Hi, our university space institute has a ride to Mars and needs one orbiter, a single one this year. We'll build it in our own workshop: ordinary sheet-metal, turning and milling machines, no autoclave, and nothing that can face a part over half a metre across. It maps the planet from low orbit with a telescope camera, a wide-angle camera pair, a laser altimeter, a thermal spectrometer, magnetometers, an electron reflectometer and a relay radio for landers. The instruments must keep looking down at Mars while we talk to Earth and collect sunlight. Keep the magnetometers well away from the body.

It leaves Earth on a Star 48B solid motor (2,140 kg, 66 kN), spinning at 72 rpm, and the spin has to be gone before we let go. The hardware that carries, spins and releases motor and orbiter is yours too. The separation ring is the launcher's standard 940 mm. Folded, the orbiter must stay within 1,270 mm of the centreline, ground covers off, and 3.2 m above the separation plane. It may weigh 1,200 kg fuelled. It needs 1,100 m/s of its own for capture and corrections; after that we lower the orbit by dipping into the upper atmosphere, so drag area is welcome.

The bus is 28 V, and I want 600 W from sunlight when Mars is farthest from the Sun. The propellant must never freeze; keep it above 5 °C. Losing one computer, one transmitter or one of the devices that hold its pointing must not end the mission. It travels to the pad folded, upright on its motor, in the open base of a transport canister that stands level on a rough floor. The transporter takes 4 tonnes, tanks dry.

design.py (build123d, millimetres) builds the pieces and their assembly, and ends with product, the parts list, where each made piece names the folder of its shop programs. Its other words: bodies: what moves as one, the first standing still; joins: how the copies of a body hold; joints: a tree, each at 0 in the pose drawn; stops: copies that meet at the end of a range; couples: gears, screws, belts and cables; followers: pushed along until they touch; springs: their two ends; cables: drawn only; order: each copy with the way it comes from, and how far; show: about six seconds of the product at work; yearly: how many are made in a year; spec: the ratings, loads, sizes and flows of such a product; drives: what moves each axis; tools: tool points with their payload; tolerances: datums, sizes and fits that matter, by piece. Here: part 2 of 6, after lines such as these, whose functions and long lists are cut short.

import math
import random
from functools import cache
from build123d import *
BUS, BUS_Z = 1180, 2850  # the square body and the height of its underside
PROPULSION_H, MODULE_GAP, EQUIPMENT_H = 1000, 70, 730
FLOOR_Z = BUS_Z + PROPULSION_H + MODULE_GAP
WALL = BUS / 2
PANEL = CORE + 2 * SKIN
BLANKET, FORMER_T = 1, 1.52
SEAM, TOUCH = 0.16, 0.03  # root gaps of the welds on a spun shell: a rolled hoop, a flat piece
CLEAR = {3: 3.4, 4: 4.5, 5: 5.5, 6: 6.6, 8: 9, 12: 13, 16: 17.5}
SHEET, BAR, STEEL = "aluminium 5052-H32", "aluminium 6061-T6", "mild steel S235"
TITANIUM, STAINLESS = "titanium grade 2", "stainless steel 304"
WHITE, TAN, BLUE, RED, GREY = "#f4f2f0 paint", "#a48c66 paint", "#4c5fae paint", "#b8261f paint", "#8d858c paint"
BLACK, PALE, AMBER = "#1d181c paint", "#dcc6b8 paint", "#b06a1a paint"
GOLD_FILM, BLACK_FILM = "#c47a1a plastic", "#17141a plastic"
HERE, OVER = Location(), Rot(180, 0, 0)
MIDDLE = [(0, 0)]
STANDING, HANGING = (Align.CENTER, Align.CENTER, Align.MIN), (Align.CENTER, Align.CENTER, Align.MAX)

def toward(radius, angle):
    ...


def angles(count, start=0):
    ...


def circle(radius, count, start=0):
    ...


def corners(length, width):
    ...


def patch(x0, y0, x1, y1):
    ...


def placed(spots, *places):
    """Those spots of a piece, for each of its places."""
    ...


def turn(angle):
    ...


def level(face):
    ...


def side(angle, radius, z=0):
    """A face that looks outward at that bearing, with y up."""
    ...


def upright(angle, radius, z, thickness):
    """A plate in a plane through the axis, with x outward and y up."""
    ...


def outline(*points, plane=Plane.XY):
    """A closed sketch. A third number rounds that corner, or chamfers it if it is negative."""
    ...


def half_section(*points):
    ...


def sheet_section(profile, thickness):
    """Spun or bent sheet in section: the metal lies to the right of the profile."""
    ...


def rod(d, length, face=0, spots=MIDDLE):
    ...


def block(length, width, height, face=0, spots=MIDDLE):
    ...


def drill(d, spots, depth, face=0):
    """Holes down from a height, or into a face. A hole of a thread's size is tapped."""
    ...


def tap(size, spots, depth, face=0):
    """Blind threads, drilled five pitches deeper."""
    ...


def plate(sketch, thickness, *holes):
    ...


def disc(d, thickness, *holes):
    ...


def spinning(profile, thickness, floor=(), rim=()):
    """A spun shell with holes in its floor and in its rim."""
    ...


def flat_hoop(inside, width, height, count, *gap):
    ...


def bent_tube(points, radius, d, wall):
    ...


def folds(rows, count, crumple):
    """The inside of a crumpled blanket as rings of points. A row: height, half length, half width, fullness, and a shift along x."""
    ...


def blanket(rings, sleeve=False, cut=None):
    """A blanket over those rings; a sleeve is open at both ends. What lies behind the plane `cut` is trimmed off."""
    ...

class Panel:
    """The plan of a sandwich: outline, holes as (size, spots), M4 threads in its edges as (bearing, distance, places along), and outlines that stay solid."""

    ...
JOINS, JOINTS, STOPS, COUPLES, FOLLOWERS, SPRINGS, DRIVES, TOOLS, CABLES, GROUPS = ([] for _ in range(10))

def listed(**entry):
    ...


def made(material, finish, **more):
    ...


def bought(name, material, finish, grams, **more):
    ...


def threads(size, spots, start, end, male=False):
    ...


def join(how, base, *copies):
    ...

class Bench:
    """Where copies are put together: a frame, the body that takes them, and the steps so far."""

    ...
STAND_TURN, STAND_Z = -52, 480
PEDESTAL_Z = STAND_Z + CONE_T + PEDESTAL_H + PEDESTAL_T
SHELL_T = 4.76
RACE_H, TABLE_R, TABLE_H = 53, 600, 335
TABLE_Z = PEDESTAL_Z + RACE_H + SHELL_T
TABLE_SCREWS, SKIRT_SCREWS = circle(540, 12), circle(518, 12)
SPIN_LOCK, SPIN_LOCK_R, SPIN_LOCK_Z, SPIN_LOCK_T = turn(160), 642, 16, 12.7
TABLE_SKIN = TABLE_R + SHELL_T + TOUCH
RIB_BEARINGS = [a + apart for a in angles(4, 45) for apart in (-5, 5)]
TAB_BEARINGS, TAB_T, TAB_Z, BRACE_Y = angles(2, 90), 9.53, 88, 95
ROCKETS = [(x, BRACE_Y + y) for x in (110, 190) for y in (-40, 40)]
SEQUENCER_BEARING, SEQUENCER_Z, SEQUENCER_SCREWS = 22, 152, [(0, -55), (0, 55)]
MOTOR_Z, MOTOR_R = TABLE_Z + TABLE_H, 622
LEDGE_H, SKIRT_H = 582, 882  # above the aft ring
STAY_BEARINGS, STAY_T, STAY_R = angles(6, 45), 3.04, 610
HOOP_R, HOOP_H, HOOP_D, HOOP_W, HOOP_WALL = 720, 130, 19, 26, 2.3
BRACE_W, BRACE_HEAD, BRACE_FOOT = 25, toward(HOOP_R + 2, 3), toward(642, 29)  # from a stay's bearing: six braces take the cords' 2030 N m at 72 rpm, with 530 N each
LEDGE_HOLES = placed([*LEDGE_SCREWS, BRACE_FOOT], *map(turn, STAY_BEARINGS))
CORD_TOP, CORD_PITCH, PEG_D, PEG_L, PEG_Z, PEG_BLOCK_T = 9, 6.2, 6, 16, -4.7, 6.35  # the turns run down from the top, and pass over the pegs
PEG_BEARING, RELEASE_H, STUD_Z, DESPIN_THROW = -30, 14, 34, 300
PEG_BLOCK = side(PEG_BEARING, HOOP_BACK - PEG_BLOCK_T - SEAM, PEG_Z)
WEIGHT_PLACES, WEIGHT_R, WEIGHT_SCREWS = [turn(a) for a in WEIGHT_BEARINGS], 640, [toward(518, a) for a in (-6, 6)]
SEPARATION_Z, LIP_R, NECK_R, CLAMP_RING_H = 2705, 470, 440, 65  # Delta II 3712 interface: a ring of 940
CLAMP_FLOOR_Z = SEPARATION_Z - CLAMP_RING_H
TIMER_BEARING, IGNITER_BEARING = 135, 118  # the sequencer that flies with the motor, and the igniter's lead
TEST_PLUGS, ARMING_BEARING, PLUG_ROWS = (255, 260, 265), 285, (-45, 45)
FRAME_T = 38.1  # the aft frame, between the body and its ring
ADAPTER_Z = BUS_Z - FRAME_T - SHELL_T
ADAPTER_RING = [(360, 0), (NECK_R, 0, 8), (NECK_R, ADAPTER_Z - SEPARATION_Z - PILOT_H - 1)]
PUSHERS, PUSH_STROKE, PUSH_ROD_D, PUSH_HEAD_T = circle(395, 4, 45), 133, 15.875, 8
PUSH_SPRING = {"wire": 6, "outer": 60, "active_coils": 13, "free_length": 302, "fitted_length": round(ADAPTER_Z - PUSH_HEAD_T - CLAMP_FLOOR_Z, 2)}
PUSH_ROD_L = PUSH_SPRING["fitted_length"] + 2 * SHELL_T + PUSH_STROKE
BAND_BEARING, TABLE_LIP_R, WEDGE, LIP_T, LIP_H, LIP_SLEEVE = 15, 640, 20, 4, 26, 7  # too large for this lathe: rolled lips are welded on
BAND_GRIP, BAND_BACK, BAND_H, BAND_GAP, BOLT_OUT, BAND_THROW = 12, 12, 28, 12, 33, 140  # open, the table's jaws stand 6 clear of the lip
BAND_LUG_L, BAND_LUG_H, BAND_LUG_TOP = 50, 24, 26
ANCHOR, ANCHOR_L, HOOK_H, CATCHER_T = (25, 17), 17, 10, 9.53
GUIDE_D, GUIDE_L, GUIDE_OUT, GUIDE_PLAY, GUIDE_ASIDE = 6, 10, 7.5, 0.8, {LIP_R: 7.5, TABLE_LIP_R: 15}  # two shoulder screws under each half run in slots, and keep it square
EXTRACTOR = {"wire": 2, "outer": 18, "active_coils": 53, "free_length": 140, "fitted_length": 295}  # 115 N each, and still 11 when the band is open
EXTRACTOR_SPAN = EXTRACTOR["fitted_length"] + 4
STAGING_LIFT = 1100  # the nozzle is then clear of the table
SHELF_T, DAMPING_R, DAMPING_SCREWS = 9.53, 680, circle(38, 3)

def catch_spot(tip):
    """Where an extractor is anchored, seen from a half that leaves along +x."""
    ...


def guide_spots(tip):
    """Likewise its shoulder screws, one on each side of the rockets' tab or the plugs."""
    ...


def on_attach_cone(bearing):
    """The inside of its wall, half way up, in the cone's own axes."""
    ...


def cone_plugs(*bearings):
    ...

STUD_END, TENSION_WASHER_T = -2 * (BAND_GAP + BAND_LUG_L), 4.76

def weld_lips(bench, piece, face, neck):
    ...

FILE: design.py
def weld_catchers(bench, piece, stop, tip, neck, lips):
    """The bench lies in the parting plane, with the band's splits on its x axis. Gives each half's slotted arms."""
    x, y = catch_spot(tip)
    under = bench.at(-BAND_LUG_H / 2 - 2 * HOOK_H - CATCHER_T)
    bearings = [a + way * math.degrees(math.atan2(y, x)) for a in angles(2, 90) for way in (-1, 1)]
    for a in bearings:
        under.put(piece, turn(a), (80, 0, 0), weld=neck)
    pair = [Pos(0, 0, -(BAND_H + GUIDE_L) / 2) * flip * Pos(0, 0, -CATCHER_T / 2) for flip in (HERE, OVER)]
    arms = [[bench.put(stop, turn(a) * place, (80, 0, 0), weld=lip) for place in pair] for a, lip in zip(angles(2, 90), lips)]
    under.put_all("Spring anchor", [toward(math.hypot(x, y), a) for a in bearings], CATCHER_T, 20)
    return arms


def close_band(band, name, tip, arms, pieces, out, *way_up):
    """The studs hold the halves shut, and are drawn up by their nuts; when they are let go, two extractors pull each half off along its slots."""
    bodies, bolt = [f"{name} left", f"{name} right"], tip + BOLT_OUT
    ends = [Rot(flip, 0, 0) * Pos(BAND_GAP, bolt, 0) for flip in (0, 180)]
    hooks = [(BAND_GAP + ANCHOR[0], way * (bolt + ANCHOR[1])) for way in (-1, 1)]
    halves = [band.aside("clamp band", turn(a), body) for a, body in zip(angles(2, 90), bodies)]
    for half, pair in zip(halves, arms):
        arc = half.put(pieces[0])
        for end in ends:
            half.put(pieces[1], end, (0, 40, 0), weld=arc)
        half.put_all("Spring anchor", hooks, Pos(0, 0, -BAND_LUG_H / 2) * OVER, 20)
        band.fit(half, (BAND_THROW - 2, 0, 0), (0, 0, 30), (out, 0, 0), *way_up)
        for spot, arm in zip(guide_spots(tip), pair):
            guide = half.copy("Shoulder screw", Pos(*spot, -BAND_H / 2) * OVER)
            Bench(half.frame, steps=band.steps).step([guide], (0, 0, -25), (out, 0, 0), *way_up)
            STOPS.append({"joint": half.body, "at": BAND_THROW, "between": [guide, arm]})
    for end in ends:
        seat = Bench(halves[1].frame * end * side(0, BAND_LUG_L), bodies[1], band.steps)
        keeper = seat.at(body=bodies[0]).copy("Tension nut", STUD_END + BAND_LUG_L)  # run up last, it keeps the freed stud in its lug
        Bench(halves[1].frame, steps=band.steps).step([keeper], (0, 0, 30), (500, 0, 0))
        unit = [seat.copy("Separation nut"), seat.at(body=bodies[0]).copy("Separation bolt")]
        seat.step(unit, (0, 0, 500))
        tail = seat.at(Pos(0, 0, STUD_END) * OVER, bodies[0])
        for small in (tail.copy("Tension washer"), tail.copy("Tension nut", TENSION_WASHER_T)):
            Bench(halves[1].frame, steps=band.steps).step([small], (-500, 0, 0), *way_up)
    for half in halves:
        for x, y in hooks:
            coil = Bench(half.frame * Pos(x, y, -BAND_LUG_H / 2 - HOOK_H) * side(0, (EXTRACTOR_SPAN - EXTRACTOR["fitted_length"]) / 2), band.body, band.steps)
            spring = coil.put("Extractor spring", way=(math.copysign(80, y), 0, 0))
            SPRINGS.append({"copy": spring, "from": [half.body, coil.point(0, 0, 0)], "to": [band.body, coil.point(0, 0, EXTRACTOR["fitted_length"])]})
        half.joint(half.body, "slide", band.body, (1, 0, 0), [0, BAND_THROW], holds_by=unit)
    BANDS[name] = halves[1]


def opened(name):
    return {f"{name} {half}": BAND_THROW for half in ("left", "right")}


BANDS = {}


def add_sequencer(wall):
    wall.put("Sequencer", SHELL_T + 0.1)
    wall.screws(6, 16, SEQUENCER_SCREWS, Pos(0, 0, -0.15) * OVER)


def build_stage(shop):
    """Gives the slotted arms of the orbiter's band."""
    spin = shop.at(body="spin")
    spin.at(PEDESTAL_Z).joint("spin", "hinge", "stand", (0, 0, 1), holds_by="load", after={"spin lock": PULL_STROKE})  # the rockets turn it, once its pin is drawn
    table = spin.aside("spin table", Pos(0, 0, TABLE_Z) * turn(STAND_TURN))
    drum = table.put("Spin table")
    lips = weld_lips(table, "Table lip", level(TABLE_H), drum)
    table.put("Spin lock arm", SPIN_LOCK * Pos(0, 0, SPIN_LOCK_Z), (80, 0, 0), weld=drum)
    for a in RIB_BEARINGS:
        table.put("Table rib", upright(a, TABLE_SKIN, 0, SHELL_T), (80, 0, 0), weld=drum)
    for a in TAB_BEARINGS:
        tab = table.at(upright(a, TABLE_SKIN, TAB_Z, TAB_T))
        holder = tab.put("Rocket tab", way=(80, 0, 0), weld=drum)
        table.put("Rocket brace", turn(a) * Pos(0, 0, TAB_Z + BRACE_Y - SHELL_T / 2), (80, 0, 0), weld=[drum, holder])
    arms = weld_catchers(table.at(TABLE_H), "Table catcher", "Table stop", TABLE_LIP_R, drum, lips)
    for a in TAB_BEARINGS:
        table.at(upright(a, TABLE_SKIN, TAB_Z, TAB_T)).put_all("Spin rocket", ROCKETS, TAB_T, 20)
    add_sequencer(table.at(side(SEQUENCER_BEARING, TABLE_R, SEQUENCER_Z)))
    spin.fit(table, (0, 0, 1000))
    spin.at(turn(STAND_TURN)).screws(8, 20, TABLE_SCREWS, TABLE_Z)
    add_puller(Bench(table.frame * SPIN_LOCK * Pos(SPIN_LOCK_R, 0, SPIN_LOCK_Z + SPIN_LOCK_T), "spin", spin.steps), "spin lock", (200, 0, 0))

    stage = shop.at(body="staging")
    stage.at(MOTOR_Z).joint("staging", "slide", "spin", (0, 0, 1), [0, STAGING_LIFT], lifts_off=True, comes_out=True, after=opened("table band"))
    motor = stage.aside("motor", MOTOR_Z)
    motor.put("Solid motor")
    guard, halves = motor.aside("despin hoop", LEDGE_H), []  # welded well away from the live motor
    for stays in (STAY_BEARINGS[:3], STAY_BEARINGS[3:]):
        arc = guard.at(turn(stays[1]) * Pos(0, 0, HOOP_H))
        halves.append(arc.put("Despin hoop"))
        anchor = arc.put("Peg block", PEG_BLOCK, (0, 0, -40), weld=halves[-1])
        join("press", *arc.standard("Cord peg", f"ISO2338 {PEG_D}x{PEG_L}", MIDDLE, PEG_BLOCK, 30), anchor, halves[-1])
        for a in stays:
            guard.put("Hoop stay", upright(a, STAY_R, 0, STAY_T), (0, -60, 0), weld=halves[-1])
            guard.put("Hoop brace", turn(a) * Plane(BRACE_HEAD, Vector(BRACE_FOOT) - Vector(BRACE_HEAD), (0, 0, 1)).location, (0, 0, -60), weld=halves[-1])
    join("weld", *halves)
    motor.fit(guard, (0, 0, 520))
    motor.screws(6, 12, LEDGE_HOLES, LEDGE_H + STAY_T)
    stage.fit(motor, (0, 0, 1700))
    close_band(spin.at(turn(STAND_TURN) * Pos(0, 0, MOTOR_Z)), "table band", TABLE_LIP_R, arms, ("Table band", "Table band lug"), 330, (0, 0, 1500))

    fitting = stage.aside("attach fitting", CLAMP_FLOOR_Z)
    cone = fitting.put("Attach cone", Pos(0, 0, -2 * SHELL_T) * OVER)
    ring = fitting.put("Clamp ring", weld=cone)
    lips = weld_lips(fitting, "Clamp lip", level(CLAMP_RING_H), ring)
    guides = [fitting.put("Pusher guide", Pos(*spot), weld=ring) for spot in PUSHERS]
    arms = weld_catchers(fitting.at(turn(BAND_BEARING) * Pos(0, 0, CLAMP_RING_H)), "Band catcher", "Band stop", LIP_R, ring, lips)
    shell = fitting.at(Pos(0, 0, -2 * SHELL_T) * OVER)
    add_sequencer(shell.at(on_attach_cone(TIMER_BEARING)))
    for place in cone_plugs(*TEST_PLUGS, ARMING_BEARING):
        shell.put("Connector", place, (0, 0, 20))
    for k, (spot, guide) in enumerate(zip(PUSHERS, guides), 1):
        name, top = f"pusher {k}", PUSH_SPRING["fitted_length"]
        seat = fitting.at(Pos(*spot))
        spring = seat.put("Pusher spring", way=(0, 0, 120))
        plunger = seat.aside("plunger", top, name)
        head = plunger.put("Pusher head")
        plunger.put("Pusher rod", -PUSH_ROD_L, (0, 0, -60), glue=head)
        seat.fit(plunger, (0, 0, PUSH_ROD_L + 20))
        tail = seat.at(Pos(0, 0, top - PUSH_ROD_L) * OVER, name)
        washer = tail.put("Pusher washer")
        tail.screws(8, 20, MIDDLE, 3.04)
        seat.joint(name, "slide", "staging", (0, 0, 1), [0, PUSH_STROKE])
        STOPS.append({"joint": name, "at": PUSH_STROKE, "between": [washer, guide]})
        SPRINGS.append({"copy": spring, "from": ["staging", seat.point(0, 0, 0)], "to": [name, seat.point(0, 0, top)]})
        FOLLOWERS.append({"joint": name, "between": [head, "Adapter ring-1"], "toward": 1})
    stage.fit(fitting, (0, 0, 300))
    flange = MOTOR_Z + SKIRT_H + SHELL_T
    for spot in SKIRT_SCREWS[2:]:
        stage.screws(8, 20, [spot], flange)
    for k, place in enumerate(WEIGHT_PLACES, 1):
        despin = stage.aside("despin weight", place * Pos(0, 0, flange))
        despin.put("Weight arm")
        seat = despin.at(Pos(WEIGHT_R, 0, SHELL_T))
        unit = [seat.copy("Despin release"), seat.at(body=f"despin {k}").copy("Despin weight")]
        seat.step(unit, (0, 0, 80))
        seat.joint(f"despin {k}", "slide", "staging", (1, 0, 0), [0, DESPIN_THROW], comes_out=True, holds_by=unit)
        despin.screws(8, 16, [(WEIGHT_R, 0)], OVER)
        stage.fit(despin, (150, 0, 0))
        for x, y in WEIGHT_SCREWS:
            stage.at(place).screws(8, 25, [(x, y)], flange + SHELL_T, [(300, math.copysign(300, y), 0)])
    damping, seat = stage.aside("damping unit", turn(BAND_BEARING) * Pos(0, 0, flange)), Pos(DAMPING_R, 0, SHELF_T)
    shelf = damping.put("Damping shelf")
    damping.put("Damping unit", seat)
    damping.screws(6, 20, DAMPING_SCREWS, Pos(DAMPING_R, 0, 0) * OVER)
    stage.fit(damping, (0, 0, 80))
    stage.screws(8, 25, SKIRT_SCREWS[:2], flange + SHELF_T)
    Bench(damping.frame, "staging", stage.steps).put("Damping blanket", seat, (0, 0, 400), glue=shelf)
    return arms


# ================================================================ body: decks and walls
INSIDE, SEAM_LINE = WALL - PANEL, WALL - PANEL / 2
DECK_SCREWS = (-400, 0, 400)
DECK_EDGE = placed([(SEAM_LINE, u) for u in DECK_SCREWS], *map(turn, angles(4)))
STACK_SCREWS, CORNER_LEG = corners(1080, 1080), 200
SOLID_CORNERS = [placed([(WALL, WALL), (WALL - CORNER_LEG, WALL), (WALL, WALL - CORNER_LEG)], turn(a)) for a in angles(4)]  # each takes 4.3 kN from a spacer into two walls, at 90 MPa
PROPULSION_MID, EQUIPMENT_MID = BUS_Z + PROPULSION_H / 2, FLOOR_Z + EQUIPMENT_H / 2


def deck(*holes, solid=()):
    return Panel(corners(BUS, BUS), (CLEAR[4], DECK_EDGE), *holes, solid=solid)


def corner_screws(height):
    return [(-SEAM_LINE, height * f) for f in (-0.4, 0, 0.4)]


def wall(height, *holes, posts=(), solid=()):
    """The four walls of a module overlap like a pinwheel; the middle of the inner face is the origin. `posts`: where the core stays solid from deck to deck."""
    half, rows = height / 2 - PANEL, [y for _, y in corner_screws(height)]
    return Panel([(-WALL, -half), (INSIDE, -half), (INSIDE, half), (-WALL, half)], (CLEAR[4], corner_screws(height)), *holes,
                 edges=[(0, INSIDE, rows), (90, half, DECK_SCREWS), (270, half, DECK_SCREWS)], solid=[*[placed(corners(24, height), Pos(u, 0)) for u in posts], *solid])


def stand_walls(module, walls, height, z):
    """Stands the walls on the lower deck and screws them to it and to each other."""
    for group in walls:
        module.fit(group, (0, 0, 700))
    module.screws(4, 20, DECK_EDGE, Pos(0, 0, z) * OVER)
    for group in walls:
        Bench(group.frame, module.body, module.steps).screws(4, 20, corner_screws(height), PANEL)


# ================================================================ propulsion module
ADAPTER_SCREWS = circle(395, 16, 11.25)
FRAME_IN, FRAME_ARMS, FRAME_ARM_W, FRAME_PAD_W = 380, (-100, 100), 32, 90  # 94 MPa in the arms at the 5.4 g of the stage's burn-out, with full tanks
FRAME_SCREWS = circle(410, 8, 22.5) + placed([(WALL - 45, u) for u in FRAME_ARMS], *map(turn, angles(4)))
TANK_T, TANK_R, BOSS_R, BOSS_H = 2.66, 235, 38, 20
NECK_H, TANK_FLOAT, TANK_BUSH_D = 8, 3, 30  # the upper end slides in its deck
TANK_HALF = round(PROPULSION_H / 2 - PANEL - TANK_T - (BOSS_H + NECK_H + TANK_FLOAT) / 2, 2)
TANK_Z = BUS_Z + PANEL + BOSS_H + TANK_T + TANK_HALF
TANK_KNEE, VANE_T, VANES = (TANK_R - BOSS_R) * math.tan(math.asin(BOSS_R / TANK_R)), 1.21, 4
TANK_DOME = [(12, 0), (BOSS_R, 0, 8), (TANK_R, TANK_KNEE, TANK_R - 2), (TANK_R, TANK_HALF)]  # a hemisphere from the boss's edge on
TANKS, TANK_OUT = angles(3, 60), 310  # 137 litres each, for 116 kg of hydrazine, 153 of nitrogen tetroxide and 116 of hydrazine; they are drawn empty
TANK_PLACES = [turn(a) * Pos(TANK_OUT, 0, 0) for a in TANKS]
BOSS_SCREWS, SPIGOT_D = circle(27, 3), 24
LINE_D, LINE_WALL, LINE_BEND, SOCKET, LINE_OUT = 9.525, 0.9, 20, 10, 39
HELIUM_WALL = 2.1  # bursts at five times the bottle's 310 bar, in the bends
STUB, VALVE_STUB, STUB_D = 10, 22, 13  # every socket stands this far clear of its deck, for the welding head
VALVE_OUT, VALVE_H, VALVE_PLACES = 230, 60, [turn(a) * Pos(230, 0, 0) for a in (0, 120)]
VALVE_PORTS, VALVE_SCREWS = [(0, -22), (0, 22), (38, 0)], [(0, -46), (0, 46)]
DRAINS = [(0, 0, 1), (2, 0, 0), (1, 1, 1)]  # tank, valve, port
FILLS = [(0, 2), (1, 0), (1, 2)]  # valve, port
DRAIN_SPAN = math.dist(toward(TANK_OUT, 60), (VALVE_OUT, VALVE_PORTS[1][1]))
THRUST_T, THRUST_H, THRUST_R = 1.9, 144, 148
THRUST_CONE = [(42, 0), (80, 0), (THRUST_R, THRUST_H), (182, THRUST_H)]
THRUST_SCREWS, ENGINE_SCREWS = circle(170, 6, 30), circle(54, 4, 45)
HEAT_T, HEAT_H, HEAT_R = 0.61, 170, 200  # the shield throws the chamber's heat aft; behind it the insulation passes some 50 W to the cone
HEAT_SHIELD = [(42, 0), (66, 0), (136, HEAT_H), (HEAT_R, HEAT_H)]
MOUNT_Z = BUS_Z + PANEL + THRUST_H
ENGINE_Z, INLET_OUT, INLET_H = MOUNT_Z - HEAT_T, 24, 110
FEED_TOP = ENGINE_Z + INLET_H + 35
BOTTLE_PLACE = Pos(430, 0, 0)
GAS_PORTS, GAS_OUT, REGULATOR_R, REGULATOR_SCREWS = [0, *TANKS], 50, 80, circle(50, 3)[1:]
SERVICE_X, SERVICE_H, SERVICE_SCREWS = 535, 18, [(22, -17), (22, 17)]  # the gas valves look out between the modules, under the battery blanket, which goes on last
SERVICES = [(line, toward(68, a), (SERVICE_X, y)) for line, a, y in (("Charge line", 20, 170), ("Vent line", 40, 250), ("Vent line", -40, -250))]  # helium, fuel, oxidiser: from the regulator to a valve
REGULATOR_PORTS, SERVICE_PLACES = [*[toward(GAS_OUT, a) for a in GAS_PORTS], *[port for _, port, _ in SERVICES]], [Pos(*end) for *_, end in SERVICES]
# Heat: at 10 C the module loses 82 W through its blankets, 41 W from its polished metal and 77 W by thrusters, engine and seams. Either heater circuit gives 204 W.
HEATER_T, THERMOSTAT, HEATER_WAY, SOCK_D = 0.3, (12, 7), (40, 52), 26
HEATER_WAYS = placed([HEATER_WAY], *VALVE_PLACES)
TANK_HEATER, TANK_HEATER_Z, VALVE_HEATER, WRAP_D = (TANK_R + TANK_T + TOUCH, HEATER_T, 200, 3), 250, Pos(0, 38, 24), 18
HEATER = "two circuits of {} W, 28 V, each behind two thermostats in series, on at 10 C and off at 20"
BATTERIES, BATTERY_L, BATTERY_SCREWS = [Pos(u, 240) for u in (-105, 105)], 420, corners(164, 400)
STRUT_T, STRUT_Z, STRUT_H, STRUT_REACH = 3.04, 3010, 256, 1250
CLUSTER_W, CLUSTER_L, CLUSTER_T, CLUSTER_OUT = 76.2, 110, 38.1, 1190
PORT_DEPTH, GALLERY_D, UNION_L, ROLL_SIDES = 16, 6.5, 24, {45: -1, 135: 1, 225: -1, 315: 1}
STRUT_KNEE = WALL + STRUT_T - (CLUSTER_W / 2 + STRUT_T) * math.sqrt(2)  # where the strut's outer face leaves the wall
STRUT_L = STRUT_REACH - (WALL + STRUT_T + STRUT_KNEE) / math.sqrt(2)
STRUT_PROFILE = [toward(60, 135), (0, 0, 5), (STRUT_L, 0)]
STRUT_SCREWS = [(STRUT_KNEE - 42, v) for v in (-100, 100)]
STRUT_TAPS = [(way * u, STRUT_Z - PROPULSION_MID + v) for way in (-1, 1) for u, v in STRUT_SCREWS]
CLUSTER_SCREWS, AFT_THRUSTERS = [(-27, 0), (27, 0)], [(-20, 0), (20, 0)]
STRUT_FOLDS, STRUT_BLANKET_R = (((0, 178, 84, 5, -30), (45, 172, 82, 5, -22), (90, 158, 66, 7, -8), (128, 160, 49, 14), (168, 150, 66, 7), (212, 152, 62, 7), (256, 140, 58, 8)), 48, 3), 845  # its waist lets the opening wing pass
COVER_T, COVER_W, COVER_H, COVER_L, COVER_FACE, COVER_OFF = 1.52, 300, 288, 175, 1285, 420
ROOT_Z, BOOM_U, BOOM_Z, WALL_PATCH = 3790, 515, 3200, (-300, 3770)
LUG_IN, LUG_OUT, CHEEK_T = 24, 37, 12
CHEEK_X = LUG_OUT + 0.5 + CHEEK_T / 2
ROOT_CHEEK_TAPS, BOOM_CHEEK_TAPS = (-35, 25), (-105, 15)
SUN_SENSORS, SENSOR_SCREWS = [Pos(0, v) for v in (-520, 520)], [(-32, 0), (32, 0)]
SUN_WAYS = [(58, -520), (-58, 520)]
LOCK_U, LOCK_Z, LOW_LOCK_Z, LOCK_STAY_H, LOCK_LAND = 505, 3972, 3367, 182, 46
LOW_LOCKS = [(u, LOW_LOCK_Z - PROPULSION_MID) for u in (-LOCK_U, LOCK_U)]
STAY_FEET = [(u, z - LOCK_STAY_H - PROPULSION_MID) for u in (-LOCK_U, LOCK_U) for z in (LOCK_Z, LOW_LOCK_Z)]
LINE_WAYS, LOCK_WAY_U, DISH_WAY_U = corners(1040, 1040), LOCK_U - 36, 36


def lock_lands(spots):
    """The core stays solid from each post or stay to the wall's edge."""
    return [patch(u - math.copysign(LOCK_LAND, u), v - LOCK_LAND, math.copysign(WALL, u), v + LOCK_LAND) for u, v in spots]


AFT_DECK = deck((CLEAR[6], FRAME_SCREWS), (2 * THRUST_R + 4, MIDDLE), (9, SUN_WAYS), (5, THRUST_SCREWS), (SPIGOT_D + 0.5, placed(MIDDLE, *TANK_PLACES)), (CLEAR[6], placed(BOSS_SCREWS, *TANK_PLACES)),
                (STUB_D + 2, placed(VALVE_PORTS, *VALVE_PLACES)), (CLEAR[6], placed(VALVE_SCREWS, *VALVE_PLACES)), (24, LINE_WAYS), (9, HEATER_WAYS), (4, placed(SENSOR_SCREWS, *SUN_SENSORS)))
TANK_DECK = deck((8, STACK_SCREWS), (TANK_BUSH_D + 0.3, placed(MIDDLE, *TANK_PLACES)), (SPIGOT_D + 0.5, placed(MIDDLE, BOTTLE_PLACE)), (CLEAR[6], placed(BOSS_SCREWS, BOTTLE_PLACE)),
                 (STUB_D + 2, REGULATOR_PORTS), (CLEAR[6], REGULATOR_SCREWS), (5, placed(SERVICE_SCREWS, *SERVICE_PLACES)), (40, [(-480, 480), (480, -480)]),
                 solid=[*SOLID_CORNERS, patch(BOTTLE_PLACE.position.X - 60, -45, WALL, 45)])
BATTERY_WALL = wall(PROPULSION_H, (5, STRUT_TAPS), (6, placed(BATTERY_SCREWS, *BATTERIES)), posts=FRAME_ARMS)
ROOT_WALL = wall(PROPULSION_H, (5, STRUT_TAPS), (CLEAR[5], [(x, ROOT_Z - PROPULSION_MID + z) for x in (-CHEEK_X, CHEEK_X) for z in ROOT_CHEEK_TAPS]),
                 (CLEAR[8], LOW_LOCKS), (6, STAY_FEET), posts=FRAME_ARMS, solid=lock_lands(LOW_LOCKS + STAY_FEET))
BOOM_SIDE = wall(PROPULSION_H, (5, STRUT_TAPS), (CLEAR[5], [(BOOM_U + x, BOOM_Z - PROPULSION_MID - z) for x in (-CHEEK_X, CHEEK_X) for z in BOOM_CHEEK_TAPS]), posts=FRAME_ARMS)
BODY_CORE, BODY_SKIN = made(SHEET, AMBER), made(SHEET, AMBER)


@BODY_CORE
def make_aft_deck_core():
    return AFT_DECK.core()


@BODY_SKIN
def make_aft_deck_skin():
    return AFT_DECK.skin()


@BODY_CORE
def make_tank_deck_core():
    return TANK_DECK.core()


@BODY_SKIN
def make_tank_deck_skin():
    return TANK_DECK.skin()


@BODY_CORE
def make_battery_wall_core():
    return BATTERY_WALL.core()


@BODY_SKIN
def make_battery_wall_skin():
    return BATTERY_WALL.skin()


@BODY_CORE
def make_root_wall_core():
    return ROOT_WALL.core()


@BODY_SKIN
def make_root_wall_skin():
    return ROOT_WALL.skin()


@BODY_CORE
def make_boom_wall_core():
    return BOOM_SIDE.core()


@BODY_SKIN
def make_boom_wall_skin():
    return BOOM_SIDE.skin()


def frame_plan():
    """Two arms reach out under each wall, and a tongue reaches in under each tank."""
    with BuildSketch() as plan:
        Circle(NECK_R)
        with PolarLocations(0, 2, angular_range=180), Locations(*[(0, u) for u in FRAME_ARMS]):
            Rectangle(BUS, FRAME_ARM_W)
        Circle(FRAME_IN, mode=Mode.SUBTRACT)
        with Locations(*TANK_PLACES):
            Circle(FRAME_PAD_W / 2)
            Rectangle(100, FRAME_PAD_W, align=(Align.MIN, Align.CENTER))
        fillet([corner for corner in vertices() if round(math.hypot(corner.X, corner.Y), 2) in (FRAME_IN, NECK_R) and abs(corner.Y) > 1], 15)
    return plan.sketch


@made(BAR, "aluminium")
def make_aft_frame():
    """Lies on the adapter ring."""
    with BuildPart() as frame:
        extrude(frame_plan(), FRAME_T)
        drill(SPIGOT_D + 0.5, placed(MIDDLE, *TANK_PLACES), FRAME_T, FRAME_T)
        drill(CLEAR[6], placed(BOSS_SCREWS, *TANK_PLACES), FRAME_T, FRAME_T)
        tap(6, FRAME_SCREWS, 14, FRAME_T)
        tap(6, ADAPTER_SCREWS, 14, OVER)
    return frame.part


@cache
def aft_cloth():
    """The aft deck's underside, where its frame, the engine and the sensors leave it free."""
    frame = frame_plan().face()
    holes = ((2 * HEAT_R + 2, MIDDLE), (14, DECK_EDGE + placed(VALVE_SCREWS, *VALVE_PLACES)), (STUB_D + 2, placed(VALVE_PORTS, *VALVE_PLACES)), (24, LINE_WAYS), (9, SUN_WAYS + HEATER_WAYS))
    with BuildSketch() as cloth:
        Rectangle(BUS, BUS)
        add(Face(frame.outer_wire().offset_2d(1.5), [frame.inner_wires()[0].offset_2d(-1.5)]), mode=Mode.SUBTRACT)
        with Locations(*SUN_SENSORS):
            Rectangle(83, 47, mode=Mode.SUBTRACT)
        for d, spots in holes:
            with Locations(*spots):
                Circle(d / 2, mode=Mode.SUBTRACT)
    return cloth.sketch


def aft_blanket(*spot):
    return plate(aft_cloth().faces().sort_by(lambda face: face.distance_to(spot))[0], BLANKET)


@made("fabric", GOLD_FILM)
def make_aft_middle_blanket():
    return aft_blanket(HEAT_R + 100, 0)


@made("fabric", GOLD_FILM)
def make_aft_corner_blanket():
    return aft_blanket(NECK_R, NECK_R)


@made("fabric", GOLD_FILM)
def make_aft_strip_blanket():
    return aft_blanket(NECK_R + 20, 0)


@made("fabric", GOLD_FILM)
def make_aft_sensor_blanket():
    return aft_blanket(0, NECK_R + 20)


def border_blanket(windows, ways):
    """Covers a wall round its quilt, and the gap between the modules. Places are given as along the wall and height."""
    length, height, _ = QUILTS["Lower"]
    feet = [patch(way * (STRUT_KNEE - 63), STRUT_Z - STRUT_H / 2 - 2, way * (STRUT_KNEE + 6), STRUT_Z + STRUT_H / 2 + 2) for way in (-1, 1)]
    with BuildPart() as cloth:
        extrude(outline(*patch(-WALL, BUS_Z, WALL, FLOOR_Z + PANEL)), BLANKET)
        extrude(outline(*[(*c, 90) for c in patch(-length / 2 - 2, BUS_Z - 100, length / 2 + 2, LOWER_QUILT_Z + height / 2 + 2)]), BLANKET, mode=Mode.SUBTRACT)
        for window in feet + windows:
            extrude(outline(*window), BLANKET, dir=(0, 0, 1), mode=Mode.SUBTRACT)
        drill(14, placed(corner_screws(PROPULSION_H), Pos(0, PROPULSION_MID)), BLANKET, BLANKET)
        for d, spots in ways:
            drill(d, spots, BLANKET, BLANKET)
    return cloth.part


def cheek_window(u, low, high):
    return patch(u - CHEEK_FACE - 2, low - 2, u + CHEEK_FACE + 2, high + 2)


@made("fabric", GOLD_FILM)
def make_root_border_blanket():
    stays = [patch(u - 17, v - 15, u + 17, v + 36) for u, v in placed(STAY_FEET, Pos(0, PROPULSION_MID))]
    hinge = cheek_window(0, ROOT_Z + ROOT_CHEEK_TAPS[0] - 18, GAP_Z + 12)
    return border_blanket([hinge, *stays], [(POST_D + 2, placed(LOW_LOCKS, Pos(0, PROPULSION_MID))), (14, [(way * LOCK_WAY_U, GAP_Z) for way in (-1, 1)])])


@made("fabric", GOLD_FILM)
def make_boom_border_blanket():
    hinge = cheek_window(BOOM_U, BOOM_Z - BOOM_CHEEK_TAPS[1] - 18, BOOM_Z - BOOM_CHEEK_TAPS[0] + 18)
    antenna = placed(corners(164, 104), Pos(*WALL_PATCH))
    return border_blanket([hinge, antenna, patch(440, GAP_Z - 8, 520, GAP_Z + 8)], [(14, [(WALL_PATCH[0], GAP_Z), (DISH_WAY_U, GAP_Z)])])


@made(SHEET, "aluminium")
def make_adapter_ring():
    return spinning(ADAPTER_RING, SHELL_T, floor=[(CLEAR[6], ADAPTER_SCREWS)])


@made(TITANIUM, "titanium")
def make_tank_dome():
    return spinning(TANK_DOME, TANK_T)


@made(TITANIUM, "titanium")
def make_tank_vane():
    """In free fall the liquid creeps along it to its wide end, over the outlet. It stands clear of the upper dome."""
    gap, tip = 0.1, 2 * TANK_HALF - TANK_R
    edge = [(14, gap), (BOSS_R, gap), (TANK_R - gap, TANK_KNEE + gap, TANK_R - 2 - gap), (TANK_R - gap, TANK_HALF - 30), (TANK_R - 2, TANK_HALF - 20), (TANK_R - 2, tip, 4)]
    return plate(outline(*edge, (TANK_R - 14, tip, 4), (TANK_R - 30, 62, 165), (14, 75, 4)), VANE_T)


@bought("polyimide foil heater 500 x 200, " + HEATER.format(40), "polyimide and etched foil", "#b8601c plastic", 70)
def make_tank_heater():
    inside, _, height, _ = TANK_HEATER
    with BuildPart() as heater:
        add(flat_hoop(*TANK_HEATER))
        for k in range(4):
            rod(*THERMOSTAT, side(0, inside + 0.1, height - 20 - 18 * k))
    return heater.part


@bought("polyimide foil heater 32 x 32, " + HEATER.format(10), "polyimide and etched foil", "#b8601c plastic", 14)
def make_block_heater():
    with BuildPart() as heater:
        block(32, 32, HEATER_T)
        rod(*THERMOSTAT, 0, corners(16, 16))
    return heater.part


def tank_end(height, spigot):
    """A flange that is welded on the dome; the line is welded into the socket at the spigot's end."""
    return half_section((4.8, -spigot), (SPIGOT_D / 2, -spigot, -0.5), (SPIGOT_D / 2, 0), (BOSS_R, 0, -0.5), (BOSS_R, height, -0.5), (11.6, height), (11.6, height + 3, -0.3),
                        (4.4, height + 3), (4.4, SOCKET - spigot), (4.8, SOCKET - spigot))

@made(TITANIUM, "titanium")
def make_tank_boss():
    with BuildPart() as boss:
        revolve(tank_end(BOSS_H, PANEL + FRAME_T + STUB), Axis.Z)
        tap(6, BOSS_SCREWS, 13, OVER)
    return boss.part


@made(TITANIUM, "titanium")
def make_tank_neck():
    with BuildPart() as neck:
        revolve(tank_end(NECK_H, TANK_FLOAT + PANEL + STUB), Axis.Z)
    return neck.part


@made("phosphor bronze", "bronze")
def make_tank_bush():
    bore = SPIGOT_D / 2 + 0.05
    with BuildPart() as bush:
        revolve(half_section((bore, -PANEL, -0.5), (TANK_BUSH_D / 2, -PANEL, -0.5), (TANK_BUSH_D / 2, 0), (20, 0), (20, 2, -0.3), (bore, 2, -0.5)), Axis.Z)
    return bush.part


@bought("helium bottle, carbon-wrapped titanium, 21 litres, 310 bar", "titanium and carbon", BLACK, 7500, threads=threads(6, BOSS_SCREWS, 0, -14))
def make_helium_bottle():
    with BuildPart() as bottle:
        revolve(half_section((0, PANEL + STUB - SOCKET), (4.8, PANEL + STUB - SOCKET), (4.8, PANEL + STUB), (SPIGOT_D / 2, PANEL + STUB, -0.5), (SPIGOT_D / 2, 0), (36, 0), (36, -25), (112, -25, 75), (112, -625, 100), (0, -625)), Axis.Z)
        drill(6, BOSS_SCREWS, 14)
    return bottle.part


@bought("helium regulator with filter, check valves and two pyrotechnic valves of two initiators each, seven weld stubs 9.53, 17 bar", "titanium", "titanium", 2600, threads=threads(6, REGULATOR_SCREWS, 0, -14))
def make_regulator():
    with BuildPart() as regulator:
        revolve(half_section((0, 0), (REGULATOR_R, 0, -1), (REGULATOR_R, -40, -4), (28, -40), (28, -85, 8), (0, -85)), Axis.Z)
        rod(STUB_D, PANEL + STUB, 0, REGULATOR_PORTS)
        drill(9.6, REGULATOR_PORTS, SOCKET, PANEL + STUB)
        drill(6, REGULATOR_SCREWS, 14)
    return regulator.part


@bought("propellant latch valve with filter, weld stubs 9.53 and four capped 6.35 outlets, opening and shutting coils, 28 V, 1 A", "titanium", "titanium", 900, threads=threads(6, VALVE_SCREWS, 0, 14))
def make_latch_valve():
    with BuildPart() as valve:
        block(40, 110, 24)
        block(48, 24, 24, spots=[(24, 0)])
        rod(38, VALVE_H)
        rod(STUB_D, PANEL + VALVE_STUB, OVER, VALVE_PORTS)
        drill(9.6, VALVE_PORTS, SOCKET, Pos(0, 0, -PANEL - VALVE_STUB) * OVER)
        drill(9.6, MIDDLE, SOCKET, VALVE_H)
        drill(6, VALVE_SCREWS, 14, OVER)
    return valve.part


@bought("fill and drain valve with sealing cap, weld stub 9.53, 40 bar", "titanium", "titanium", 60)
def make_fill_valve():
    with BuildPart() as valve:
        revolve(half_section((0, -SOCKET), (LINE_D / 2, -SOCKET, -0.5), (LINE_D / 2, 22), (8, 22, -1), (8, 44), (6, 44), (6, 48), (8, 48), (8, 62, -1), (0, 62)), Axis.Z)
    return valve.part


@bought("insulating sock for a fill valve with heater, " + HEATER.format(1), "metallised film and etched foil", GOLD_FILM, 12)
def make_valve_sock():
    with BuildPart() as sock:
        revolve(half_section((8.03, 1), (SOCK_D / 2, 1), (SOCK_D / 2, 68, 4), (0, 68), (0, 62), (8.03, 62)), Axis.Z)
    return sock.part


@bought("gas fill and vent valve with sealing cap, flanged, weld stub 9.53, 310 bar", "titanium", "titanium", 130)
def make_gas_valve():
    with BuildPart() as valve:
        block(42, 46, 6, spots=[(11, 0)])
        rod(STUB_D, SERVICE_H)
        for d, start, length in ((16, 10, 52), (12, 62, 4), (16, 66, 14)):
            rod(d, length, side(0, start, 9))
        drill(9.6, MIDDLE, SOCKET, SERVICE_H)
        drill(CLEAR[5], SERVICE_SCREWS, 6, 6)
    return valve.part


def staple(span, first, second):
    """A feed line between two ports that look the same way; its back lies on the x axis."""
    return [(0, 0, -first), (0, 0, 0), (span, 0, 0), (span, 0, -second)]


LINE_LEG = LINE_OUT - STUB + SOCKET
DRAIN_LINE = staple(DRAIN_SPAN, LINE_LEG, FRAME_T + LINE_OUT - VALVE_STUB + SOCKET)
FEED_LINE = staple(VALVE_OUT - INLET_OUT, FEED_TOP - ENGINE_Z - INLET_H + SOCKET, FEED_TOP - BUS_Z - PANEL - VALVE_H + SOCKET)
GAS_LINE = staple(TANK_OUT - GAS_OUT, LINE_LEG, LINE_LEG)
HELIUM_LINE = staple(BOTTLE_PLACE.position.X - GAS_OUT, LINE_LEG, LINE_LEG)
CHARGE_LINE, VENT_LINE = (staple(math.dist(port, end), LINE_LEG, LINE_OUT - SERVICE_H + SOCKET) for _, port, end in SERVICES[:2])


@made(TITANIUM, "titanium")
def make_drain_line():
    return bent_tube(DRAIN_LINE, LINE_BEND, LINE_D, LINE_WALL)


@bought("line heater tape under a foil wrap, " + HEATER.format(3), "metallised film and etched foil", GOLD_FILM, 25)
def make_line_heater():
    bare = SOCKET + 1
    return bent_tube(staple(DRAIN_SPAN, -DRAIN_LINE[0][2] - bare, -DRAIN_LINE[-1][2] - bare), LINE_BEND, WRAP_D, (WRAP_D - LINE_D) / 2 - TOUCH)


@made(TITANIUM, "titanium")
def make_feed_line():
    return bent_tube(FEED_LINE, LINE_BEND, LINE_D, LINE_WALL)


@made(TITANIUM, "titanium")
def make_gas_line():
    return bent_tube(GAS_LINE, LINE_BEND, LINE_D, LINE_WALL)


@made(TITANIUM, "titanium")
def make_helium_line():
    return bent_tube(HELIUM_LINE, LINE_BEND, LINE_D, HELIUM_WALL)


@made(TITANIUM, "titanium")
def make_charge_line():
    return bent_tube(CHARGE_LINE, LINE_BEND, LINE_D, HELIUM_WALL)


@made(TITANIUM, "titanium")
def make_vent_line():
    return bent_tube(VENT_LINE, LINE_BEND, LINE_D, LINE_WALL)


@made(TITANIUM, "titanium")
def make_thrust_cone():
    return spinning(THRUST_CONE, THRUST_T, floor=[(CLEAR[6], ENGINE_SCREWS)], rim=[(CLEAR[5], THRUST_SCREWS)])


@made(STAINLESS, "stainless steel")
def make_heat_shield():
    return spinning(HEAT_SHIELD, HEAT_T, floor=[(CLEAR[6], ENGINE_SCREWS)])


@bought("high-temperature insulation, 20 nickel foils in silica felt, 1100 C", "nickel foil and silica felt", "#c8c4bc paint", 520)
def make_engine_insulation():
    """Fills the room between the shield and the thrust cone, and covers the deck round them."""
    (top, _), (low, _) = HEAT_SHIELD[1:3]
    shield = lambda z: (top + (low - top) * z / HEAT_H + HEAT_T + 0.15, z)
    back, deck = HEAT_H - HEAT_T - 0.05, THRUST_H + PANEL - HEAT_T + 0.05
    with BuildPart() as felt:
        revolve(half_section(shield(4), (THRUST_CONE[1][0] + 1.8, 4), (THRUST_R - 0.4, THRUST_H - 1), (THRUST_R - 0.4, deck), (HEAT_R, deck), (HEAT_R, back), (low + 3, back), shield(HEAT_H - 4)), Axis.Z)
    return felt.part


@bought("bipropellant main engine, 600 N, with valves, 28 V", "titanium and coated niobium", "#5a5660 paint", 4300, threads=threads(6, ENGINE_SCREWS, 0, -12))
def make_main_engine():
    with BuildPart() as engine:
        revolve(half_section((0, INLET_H), (39, INLET_H, -3), (39, 0), (63, 0), (63, -12), (32, -12), (32, -120, 30), (14, -160, 15), (95, -290, 400), (135, -425), (133.5, -425),
                             (93.5, -290, 398), (12, -163), (0, -163)), Axis.Z)
        drill(6, ENGINE_SCREWS, 12)
        drill(9.6, [toward(INLET_OUT, a) for a in (0, 120)], SOCKET, INLET_H)
    return engine.part


@bought("nickel-hydrogen battery, 8 vessels of 2 cells, 20 Ah", "nickel alloy in aluminium sleeves", "steel", 17500)
def make_battery():
    with BuildPart() as battery:
        block(196, BATTERY_L, 8)
        rod(90, 245, 8, [(x, y) for x in (-48, 48) for y in (-144, -48, 48, 144)])
        fillet(battery.edges().group_by(Axis.Z)[-1], 38)
        block(50, 18, 40, spots=[(0, BATTERY_L / 2 - 9)])  # terminals
        drill(CLEAR[6], BATTERY_SCREWS, 8, 8)
    return battery.part


@bought("Sun sensor, two axes, 28 V", "aluminium", BLACK, 260)
def make_sun_sensor():
    with BuildPart() as sensor:
        block(80, 44, 3)
        block(44, 44, 24)
        drill(18, MIDDLE, 4, 24)
        drill(CLEAR[4], SENSOR_SCREWS, 3, 3)
    return sensor.part


@made(SHEET, "aluminium")
def make_outrigger():
    """Runs along +x with its outer face on z = 0; the foot lies on the wall, 45 degrees back."""
    foot = Rot(0, 45, 0)
    with BuildPart() as strut:
        extrude(sheet_section(STRUT_PROFILE, STRUT_T), STRUT_H / 2, both=True)
        with BuildSketch():
            with Locations((130, 0), (290, 0)):
                RectangleRounded(130, STRUT_H - 130, 40)
        extrude(amount=-STRUT_T, mode=Mode.SUBTRACT)
        drill(CLEAR[5], [(u - STRUT_KNEE, v) for u, v in STRUT_SCREWS], STRUT_T, foot)
        cluster = Pos(STRUT_L - STRUT_REACH + CLUSTER_OUT, 0, 0)
        drill(CLEAR[5], CLUSTER_SCREWS, STRUT_T, cluster)
        drill(30, MIDDLE, STRUT_T, cluster)
    return strut.part


@made("fabric", GOLD_FILM)
def make_outrigger_blanket():
    return blanket(folds(*STRUT_FOLDS), sleeve=True)


@made(SHEET, "aluminium")
def make_outrigger_former():
    """Holds the blanket's outer hem."""
    with BuildPart() as former:
        extrude(outline(*[(*c, 26) for c in corners(288, 124)]), FORMER_T)
        Box(STRUT_H + 0.15, CLUSTER_W + 2 * STRUT_T + 0.15, FORMER_T, align=STANDING, mode=Mode.SUBTRACT)
    return former.part


@made(BAR, "aluminium")
def make_thruster_block():
    """Hydrazine comes in at the inboard end; two galleries lead it to the aft thrusters and to the roll thruster on either side. The ports are ISO 9974, on milled faces."""
    inlet = side(180, CLUSTER_L / 2)
    with BuildPart() as manifold:
        Box(CLUSTER_L, CLUSTER_W, CLUSTER_T)
        tap(12, AFT_THRUSTERS, PORT_DEPTH, Pos(0, 0, -CLUSTER_T / 2) * OVER)
        tap(12, MIDDLE, PORT_DEPTH, inlet)
        drill(GALLERY_D, MIDDLE, CLUSTER_L / 2 + AFT_THRUSTERS[1][0], inlet)
        drill(GALLERY_D, MIDDLE, CLUSTER_W, side(90, CLUSTER_W / 2))
        for a in (90, 270):
            tap(12, MIDDLE, PORT_DEPTH, side(a, CLUSTER_W / 2))
            tap(5, CLUSTER_SCREWS, 11, side(a, CLUSTER_W / 2))
    return manifold.part


def port_fitting(*top):
    with BuildPart() as fitting:
        revolve(half_section((0, -12), (6, -12, -1), (6, 0), (9, 0), *top), Axis.Z)
    return fitting.part


@bought("tube union M12 x 1.5 to 6.35, with face seal, ISO 9974", "stainless steel", "stainless steel", 35, threads=threads(12, MIDDLE, 0, -12, True))
def make_inlet_union():
    return port_fitting((9, 7, -0.5), (6, 7), (6, 11), (8, 11), (8, UNION_L, -1), (0, UNION_L))


@bought("screw plug M12 x 1.5 with face seal, ISO 9974", "stainless steel", "stainless steel", 18, threads=threads(12, MIDDLE, 0, -12, True))
def make_port_plug():
    return port_fitting((9, 5, -0.5), (0, 5))


@bought("hydrazine thruster with valve and catalyst heater, inlet M12 x 1.5 with face seal, 4.4 N, 28 V", "nickel alloy", "steel", 340, threads=threads(12, MIDDLE, 0, -13, True))
def make_thruster():
    with BuildPart() as thruster:
        revolve(half_section((0, -13), (6, -13, -1), (6, 0), (14, 0), (14, 42, -2), (4, 42), (4, 54), (9, 54), (9, 76, 4), (3, 80), (11, 100), (10, 100), (0, 80)), Axis.Z)
    return thruster.part


@made(SHEET, RED)
def make_thruster_cover():
    """The face lies on z = 0; roof, floor and sides are folded up from it."""
    t, relief = COVER_T, 3 * COVER_T
    channel = lambda width: sheet_section([(-width / 2 + t, COVER_L), (-width / 2 + t, t, t), (width / 2 - t, t, t), (width / 2 - t, COVER_L)], t)
    with BuildPart() as cover:
        extrude(channel(COVER_W), COVER_H / 2 - relief, both=True)
        extrude(channel(COVER_H).rotate(Axis.Z, 90), COVER_W / 2 - relief, both=True)
    return cover.part


@bought("foam pad 130 x 45 x 40, self-adhesive", "foam", "#3a3a3a plastic", 12)
def make_cover_pad():  # squeezed to 29 under the outrigger, it grips the cover on
    return plate(outline(*corners(130, 45)), 40)


def build_propulsion(orbiter):
    module = orbiter.aside("propulsion module")
    aft, top = BUS_Z + PANEL, BUS_Z + PROPULSION_H
    under = Pos(0, 0, BUS_Z) * OVER
    ring = module.aside("adapter ring")
    weld_lips(ring, "Adapter lip", Pos(0, 0, SEPARATION_Z) * OVER, ring.put("Adapter ring", Pos(0, 0, ADAPTER_Z) * OVER))
    module.put("Aft frame", BUS_Z - FRAME_T)
    module.fit(ring, (0, 0, -60))
    module.screws(6, 16, ADAPTER_SCREWS, Pos(0, 0, ADAPTER_Z) * OVER)
    floor = module.sandwich("Aft deck", BUS_Z)
    for part, bearings in (("middle", [0]), ("corner", angles(4)), ("strip", angles(2)), ("sensor", angles(2))):
        for a in bearings:
            floor.put(f"Aft {part} blanket", turn(a) * Pos(0, 0, -BLANKET), (0, 0, -40), glue=floor.skins[0])
    module.fit(floor, (0, 0, 50))
    module.screws(6, 20, FRAME_SCREWS, aft)
    for place in SUN_SENSORS:
        module.put("Sun sensor", under * place)
        module.screws(4, 12, SENSOR_SCREWS, under * place * Pos(0, 0, 3))
    module.put("Thrust cone", Pos(0, 0, MOUNT_Z) * OVER, (0, 0, -60))
    module.screws(5, 12, THRUST_SCREWS, aft + THRUST_T)
    for piece in ("Engine insulation", "Heat shield"):
        module.put(piece, Pos(0, 0, ENGINE_Z) * OVER, (0, 0, 320))
    engine = module.put("Main engine", ENGINE_Z, (0, 0, -420))
    module.screws(6, 12, ENGINE_SCREWS, MOUNT_Z + THRUST_T)
    valves = []
    for place in VALVE_PLACES:
        valves.append(module.put("Latch valve", place * Pos(0, 0, aft)))
        module.screws(6, 20, VALVE_SCREWS, place * under)
        module.put("Block heater", place * Pos(0, 0, aft) * VALVE_HEATER, glue=valves[-1])
        module.put("Feed line", place * Pos(INLET_OUT - VALVE_OUT, 0, FEED_TOP), (0, 0, 320), weld=[engine, valves[-1]])
    outlets, inlets = [], []
    for place in TANK_PLACES:
        tank, domes = module.aside("tank", place * Pos(0, 0, TANK_Z)), []
        for end, bosses, piece, height in ((HERE, outlets, "Tank boss", BOSS_H), (OVER, inlets, "Tank neck", NECK_H)):
            half = tank.aside("dome", end * Pos(0, 0, -TANK_HALF))
            domes.append(half.put("Tank dome"))
            bosses.append(half.put(piece, -TANK_T - height, (0, 0, -40), weld=domes[-1]))
            for a in angles(VANES) if bosses is outlets else ():
                half.put("Tank vane", upright(a, 0, 0, VANE_T), (-5, 5, 0), [(0, 480, 0)], weld=domes[-1])
            tank.fit(half, (0, 0, -300))
        join("weld", *domes)
        tank.put("Tank heater", turn(180) * Pos(0, 0, TANK_HEATER_Z - TANK_HALF), (60, 0, 0), glue=domes[0])
        module.fit(tank, (0, 0, 500))
        module.screws(6, 60, BOSS_SCREWS, place * under * Pos(0, 0, FRAME_T))
    for tank, valve, port in DRAINS:
        start, end = Vector(placed(MIDDLE, TANK_PLACES[tank])[0]), Vector(placed([VALVE_PORTS[port]], VALVE_PLACES[valve])[0])
        back = Plane(start + (0, 0, BUS_Z - FRAME_T - LINE_OUT), x_dir=end - start, z_dir=(0, 0, -1)).location
        module.form("Line heater", back, "wound", module.put("Drain line", back, (0, 0, 60), weld=[outlets[tank], valves[valve]]))
    for valve, port in FILLS:
        stub = VALVE_PLACES[valve] * Pos(*VALVE_PORTS[port], BUS_Z - VALVE_STUB) * OVER
        module.put("Valve sock", stub, (0, 0, 70), glue=module.put("Fill valve", stub, (0, 0, 70), weld=valves[valve]))

    walls = [module.sandwich(name, side(a, INSIDE, PROPULSION_MID)) for a, name in zip(angles(4), ("Battery wall", "Root wall", "Boom wall", "Root wall"))]
    for a, group in zip(angles(4), walls):
        WALLS["propulsion", a] = group
        if a:
            group.put("Boom border blanket" if a == 180 else "Root border blanket", Pos(0, -PROPULSION_MID, PANEL), glue=group.skins[1])
    for name, a in WINGS.items():
        root_hinge(WALLS["propulsion", a], a, name + " root", ROOT_FRAME, ROOT_HINGE)
        for k, spot in enumerate(LOW_LOCKS, 3):
            add_lock(WALLS["propulsion", a].at(Pos(*spot, PANEL)), f"{name} lock {k}")
    root_hinge(WALLS["propulsion", 180], 180, "boom", BOOM_FRAME, BOOM_HINGE)
    stand_walls(module, walls, PROPULSION_H, BUS_Z)

    lid = module.sandwich("Tank deck", top - PANEL)
    for place in TANK_PLACES:
        lid.put("Tank bush", place * Pos(0, 0, PANEL), glue=lid.skins[1])
    regulator = lid.put("Regulator", way=(0, 0, -50))
    lid.screws(6, 20, REGULATOR_SCREWS, PANEL)
    bottle = lid.put("Helium bottle", BOTTLE_PLACE, (0, 0, -50))
    lid.at(BOTTLE_PLACE).screws(6, 20, BOSS_SCREWS, PANEL)
    module.fit(lid, (0, 0, 700))
    module.screws(4, 20, DECK_EDGE, top)
    for a, vessel in zip(GAS_PORTS, [bottle, *inlets]):
        module.put("Gas line" if a else "Helium line", turn(a) * Pos(GAS_OUT, 0, top + LINE_OUT), (0, 0, 70), weld=[regulator, vessel])
    for line, port, end in SERVICES:
        valve = module.put("Gas valve", Pos(*end, top))
        module.at(Pos(*end, top)).screws(5, 16, SERVICE_SCREWS, 6)
        module.put(line, Plane((*port, top + LINE_OUT), Vector(end) - Vector(port), (0, 0, 1)).location, (0, 0, 70), weld=[regulator, valve])

    for a in angles(4, 45):
        strut = module.aside("outrigger", turn(a) * Pos(0, 0, STRUT_Z))
        cluster = strut.at(Pos(CLUSTER_OUT, 0, 0))
        cluster.put("Block heater", CLUSTER_T / 2, glue=cluster.put("Thruster block"))
        cluster.put_all("Thruster", [(x, -y) for x, y in AFT_THRUSTERS], Pos(0, 0, -CLUSTER_T / 2) * OVER, 25)
        plates = [Rot(flip, 0, 0) * Pos(STRUT_REACH - STRUT_L, 0, CLUSTER_W / 2 + STRUT_T) for flip in (90, -90)]
        cheeks = [strut.put("Outrigger", place) for place in plates]
        sleeve, length = strut.aside("outrigger blanket", side(0, STRUT_BLANKET_R) * turn(90)), STRUT_FOLDS[0][-1][0]
        former = sleeve.put("Outrigger former", length)
        sleeve.put("Outrigger blanket", way=(0, 0, -40), glue=former)
        strut.fit(sleeve, (0, 0, 450))
        join("glue", former, *cheeks)
        for place in plates:
            strut.screws(5, 12, CLUSTER_SCREWS, place * Pos(STRUT_L - STRUT_REACH + CLUSTER_OUT, 0, 0))
        for piece, bearing, half in (("Thruster", 90 * ROLL_SIDES[a], CLUSTER_W / 2), ("Port plug", -90 * ROLL_SIDES[a], CLUSTER_W / 2), ("Inlet union", 180, CLUSTER_L / 2)):
            cluster.put(piece, side(bearing, half), (0, 0, 25))
        module.fit(strut, (200, 0, 0))
        for place in plates:
            Bench(strut.frame, module.body, module.steps).screws(5, 12, [(u - STRUT_KNEE, v) for u, v in STRUT_SCREWS], place * Rot(0, 45, 0))
    for place in BATTERIES:
        pack = module.at(side(0, WALL, PROPULSION_MID) * place)
        pack.put("Battery")
        pack.screws(6, 16, BATTERY_SCREWS, 8)
    orbiter.fit(module, (0, 0, 50))


def put_covers(shop):
    for k, a in enumerate(angles(4, 45), 1):
        cover = shop.aside("cover", side(a, COVER_FACE, STRUT_Z + STRUT_H / 2 + COVER_T - COVER_H / 2) * Rot(0, 180, 0), f"cover {k}")
        shell = cover.put("Thruster cover")
        cover.put("Cover pad", Pos(0, COVER_T - COVER_H / 2, COVER_L - 25) * Rot(-90, 0, 0), glue=shell)
        shop.fit(cover, (0, 0, -COVER_OFF))
        cover.joint(f"cover {k}", "slide", "separation", (0, 0, -1), [0, COVER_OFF], loose=True)


WALLS = {}


# ================================================================ reaction wheels
WHEEL_SCREWS, WHEEL_FLOOR, WHEEL_RIM_Z = corners(240, 240), 7, 55
POST_SCREWS, POST_FLANGE_Z, WHEEL_BOARD_SCREWS = circle(34, 3, 60), 15, circle(45, 3)
COVER_SCREWS, CAP_SCREWS, FLYWHEEL_SCREWS = circle(154, 6), circle(31, 3), circle(20, 3)
BEARING_BORE, BEARING_D, BEARING_W, JOURNAL_D = 15, 32, 9, 15.012  # 6002
LOWER_BEARING_Z, WHEEL_STACK_Z, FLYWHEEL_Z, UPPER_BEARING_Z = 38, 56, 118, 146
WHEEL_BORE_R, WHEEL_COVER_T, WHEEL_FLANGE_T, CAP_Z, CAP_PILOT_R = 147.5, 3, 4, 141, 18
PRELOAD_H = 3
TRIM_HOLES = [side(a, 139, z) for z in (-50, -30) for a in angles(6, 30)]  # two planes: the finished rotor is balanced to G 1 with set screws
WHEEL_PLUG = side(0, 161, 32)
BOARD_T, WHEEL_BOARD_D = 2, (76, 190)
WHEEL_MOTOR = "frameless brushless wheel motor, 50 across, 0.2 N m, 28 V, 4 A, Hall sensors"


@made(BAR, "aluminium")
def make_wheel_base():
    with BuildPart() as base:
        revolve(half_section((15, 0, -0.5), (178, 0, -0.5), (178, WHEEL_FLOOR, -0.5), (161, WHEEL_FLOOR), (161, WHEEL_RIM_Z, -0.5), (WHEEL_BORE_R, WHEEL_RIM_Z, -0.5), (WHEEL_BORE_R, WHEEL_FLOOR, 2), (15, WHEEL_FLOOR, -0.5)), Axis.Z)
        drill(CLEAR[5], WHEEL_SCREWS, WHEEL_FLOOR, WHEEL_FLOOR)
        drill(4, POST_SCREWS, WHEEL_FLOOR, WHEEL_FLOOR)
        tap(4, COVER_SCREWS, 10, WHEEL_RIM_Z)
        drill(16, MIDDLE, 15, WHEEL_PLUG)
    return base.part


@made(BAR, "aluminium")
def make_wheel_post():
    """Carries the lower bearing and the stator."""
    with BuildPart() as post:
        revolve(half_section((11, 2), (14.98, 2, -0.5), (14.98, WHEEL_FLOOR), (50, WHEEL_FLOOR, -0.5), (50, POST_FLANGE_Z, -0.5), (28, POST_FLANGE_Z), (28, 68, -0.5), (25.03, 68, -0.5), (25.03, WHEEL_STACK_Z),
                             (24.2, WHEEL_STACK_Z), (24.2, 49), (BEARING_D / 2 + 0.01, 49, -0.5), (BEARING_D / 2 + 0.01, LOWER_BEARING_Z), (13.5, LOWER_BEARING_Z), (13.5, 30), (11, 30)), Axis.Z)
        drill(CLEAR[4], POST_SCREWS, 8, POST_FLANGE_Z)
        drill(3, WHEEL_BOARD_SCREWS, 8, POST_FLANGE_Z)
    return post.part


@made("FR4", "green")
def make_wheel_board():
    return disc(WHEEL_BOARD_D[1], BOARD_T, (WHEEL_BOARD_D[0], MIDDLE), (3.2, WHEEL_BOARD_SCREWS))


def stator(d, bore, stack, length, rim):
    """Laminations with their end windings; the stack's lower face lies on z = 0."""
    ends = (length - stack) / 2
    with BuildPart() as wound:
        revolve(half_section((bore / 2, 0), (bore / 2 + 1.3, 0), (bore / 2 + 1.3, -ends, -1), (d / 2 - rim, -ends, -1), (d / 2 - rim, 0), (d / 2, 0), (d / 2, stack), (d / 2 - rim, stack),
                             (d / 2 - rim, stack + ends, -1), (bore / 2 + 1.3, stack + ends, -1), (bore / 2 + 1.3, stack), (bore / 2, stack)), Axis.Z)
    return wound.part


def magnet_rotor(d, bore, stack):
    with BuildPart() as rotor:
        rod(d, stack + 4, -2)
        drill(bore, MIDDLE, stack + 4, stack + 2)
    return rotor.part


@bought(WHEEL_MOTOR, "laminated silicon steel and copper", "copper", 85)
def make_wheel_stator():
    return stator(50, 35, 8, 16, 1.6)


@bought(WHEEL_MOTOR, "steel ring with neodymium magnets", "nickel", 33)
def make_wheel_rotor():
    return magnet_rotor(33.8, 26, 8)


@listed(bought="BEARING 6002")
def make_bearing_inner_ring():
    return disc(20.4, BEARING_W, (BEARING_BORE, MIDDLE))


@listed(bought="BEARING 6002")
def make_bearing_outer_ring():
    return disc(BEARING_D, BEARING_W, (21, MIDDLE))


@made(STAINLESS, "stainless steel")
def make_wheel_shaft():
    journal, low = JOURNAL_D / 2, LOWER_BEARING_Z + BEARING_W
    with BuildPart() as shaft:
        revolve(half_section((0, LOWER_BEARING_Z), (journal, LOWER_BEARING_Z, -0.5), (journal, low), (9.5, low), (9.5, WHEEL_STACK_Z - 2), (12.98, WHEEL_STACK_Z - 2, -0.5), (12.98, WHEEL_STACK_Z + 10),
                             (14.5, WHEEL_STACK_Z + 10), (14.5, FLYWHEEL_Z - 8), (27, FLYWHEEL_Z - 8, -0.5), (27, FLYWHEEL_Z, -0.5), (11.98, FLYWHEEL_Z), (11.98, FLYWHEEL_Z + 6, -0.5), (9.5, FLYWHEEL_Z + 6),
                             (9.5, UPPER_BEARING_Z), (journal, UPPER_BEARING_Z), (journal, UPPER_BEARING_Z + BEARING_W, -0.5), (0, UPPER_BEARING_Z + BEARING_W)), Axis.Z)
        drill(4, FLYWHEEL_SCREWS, 8, FLYWHEEL_Z)
    return shaft.part
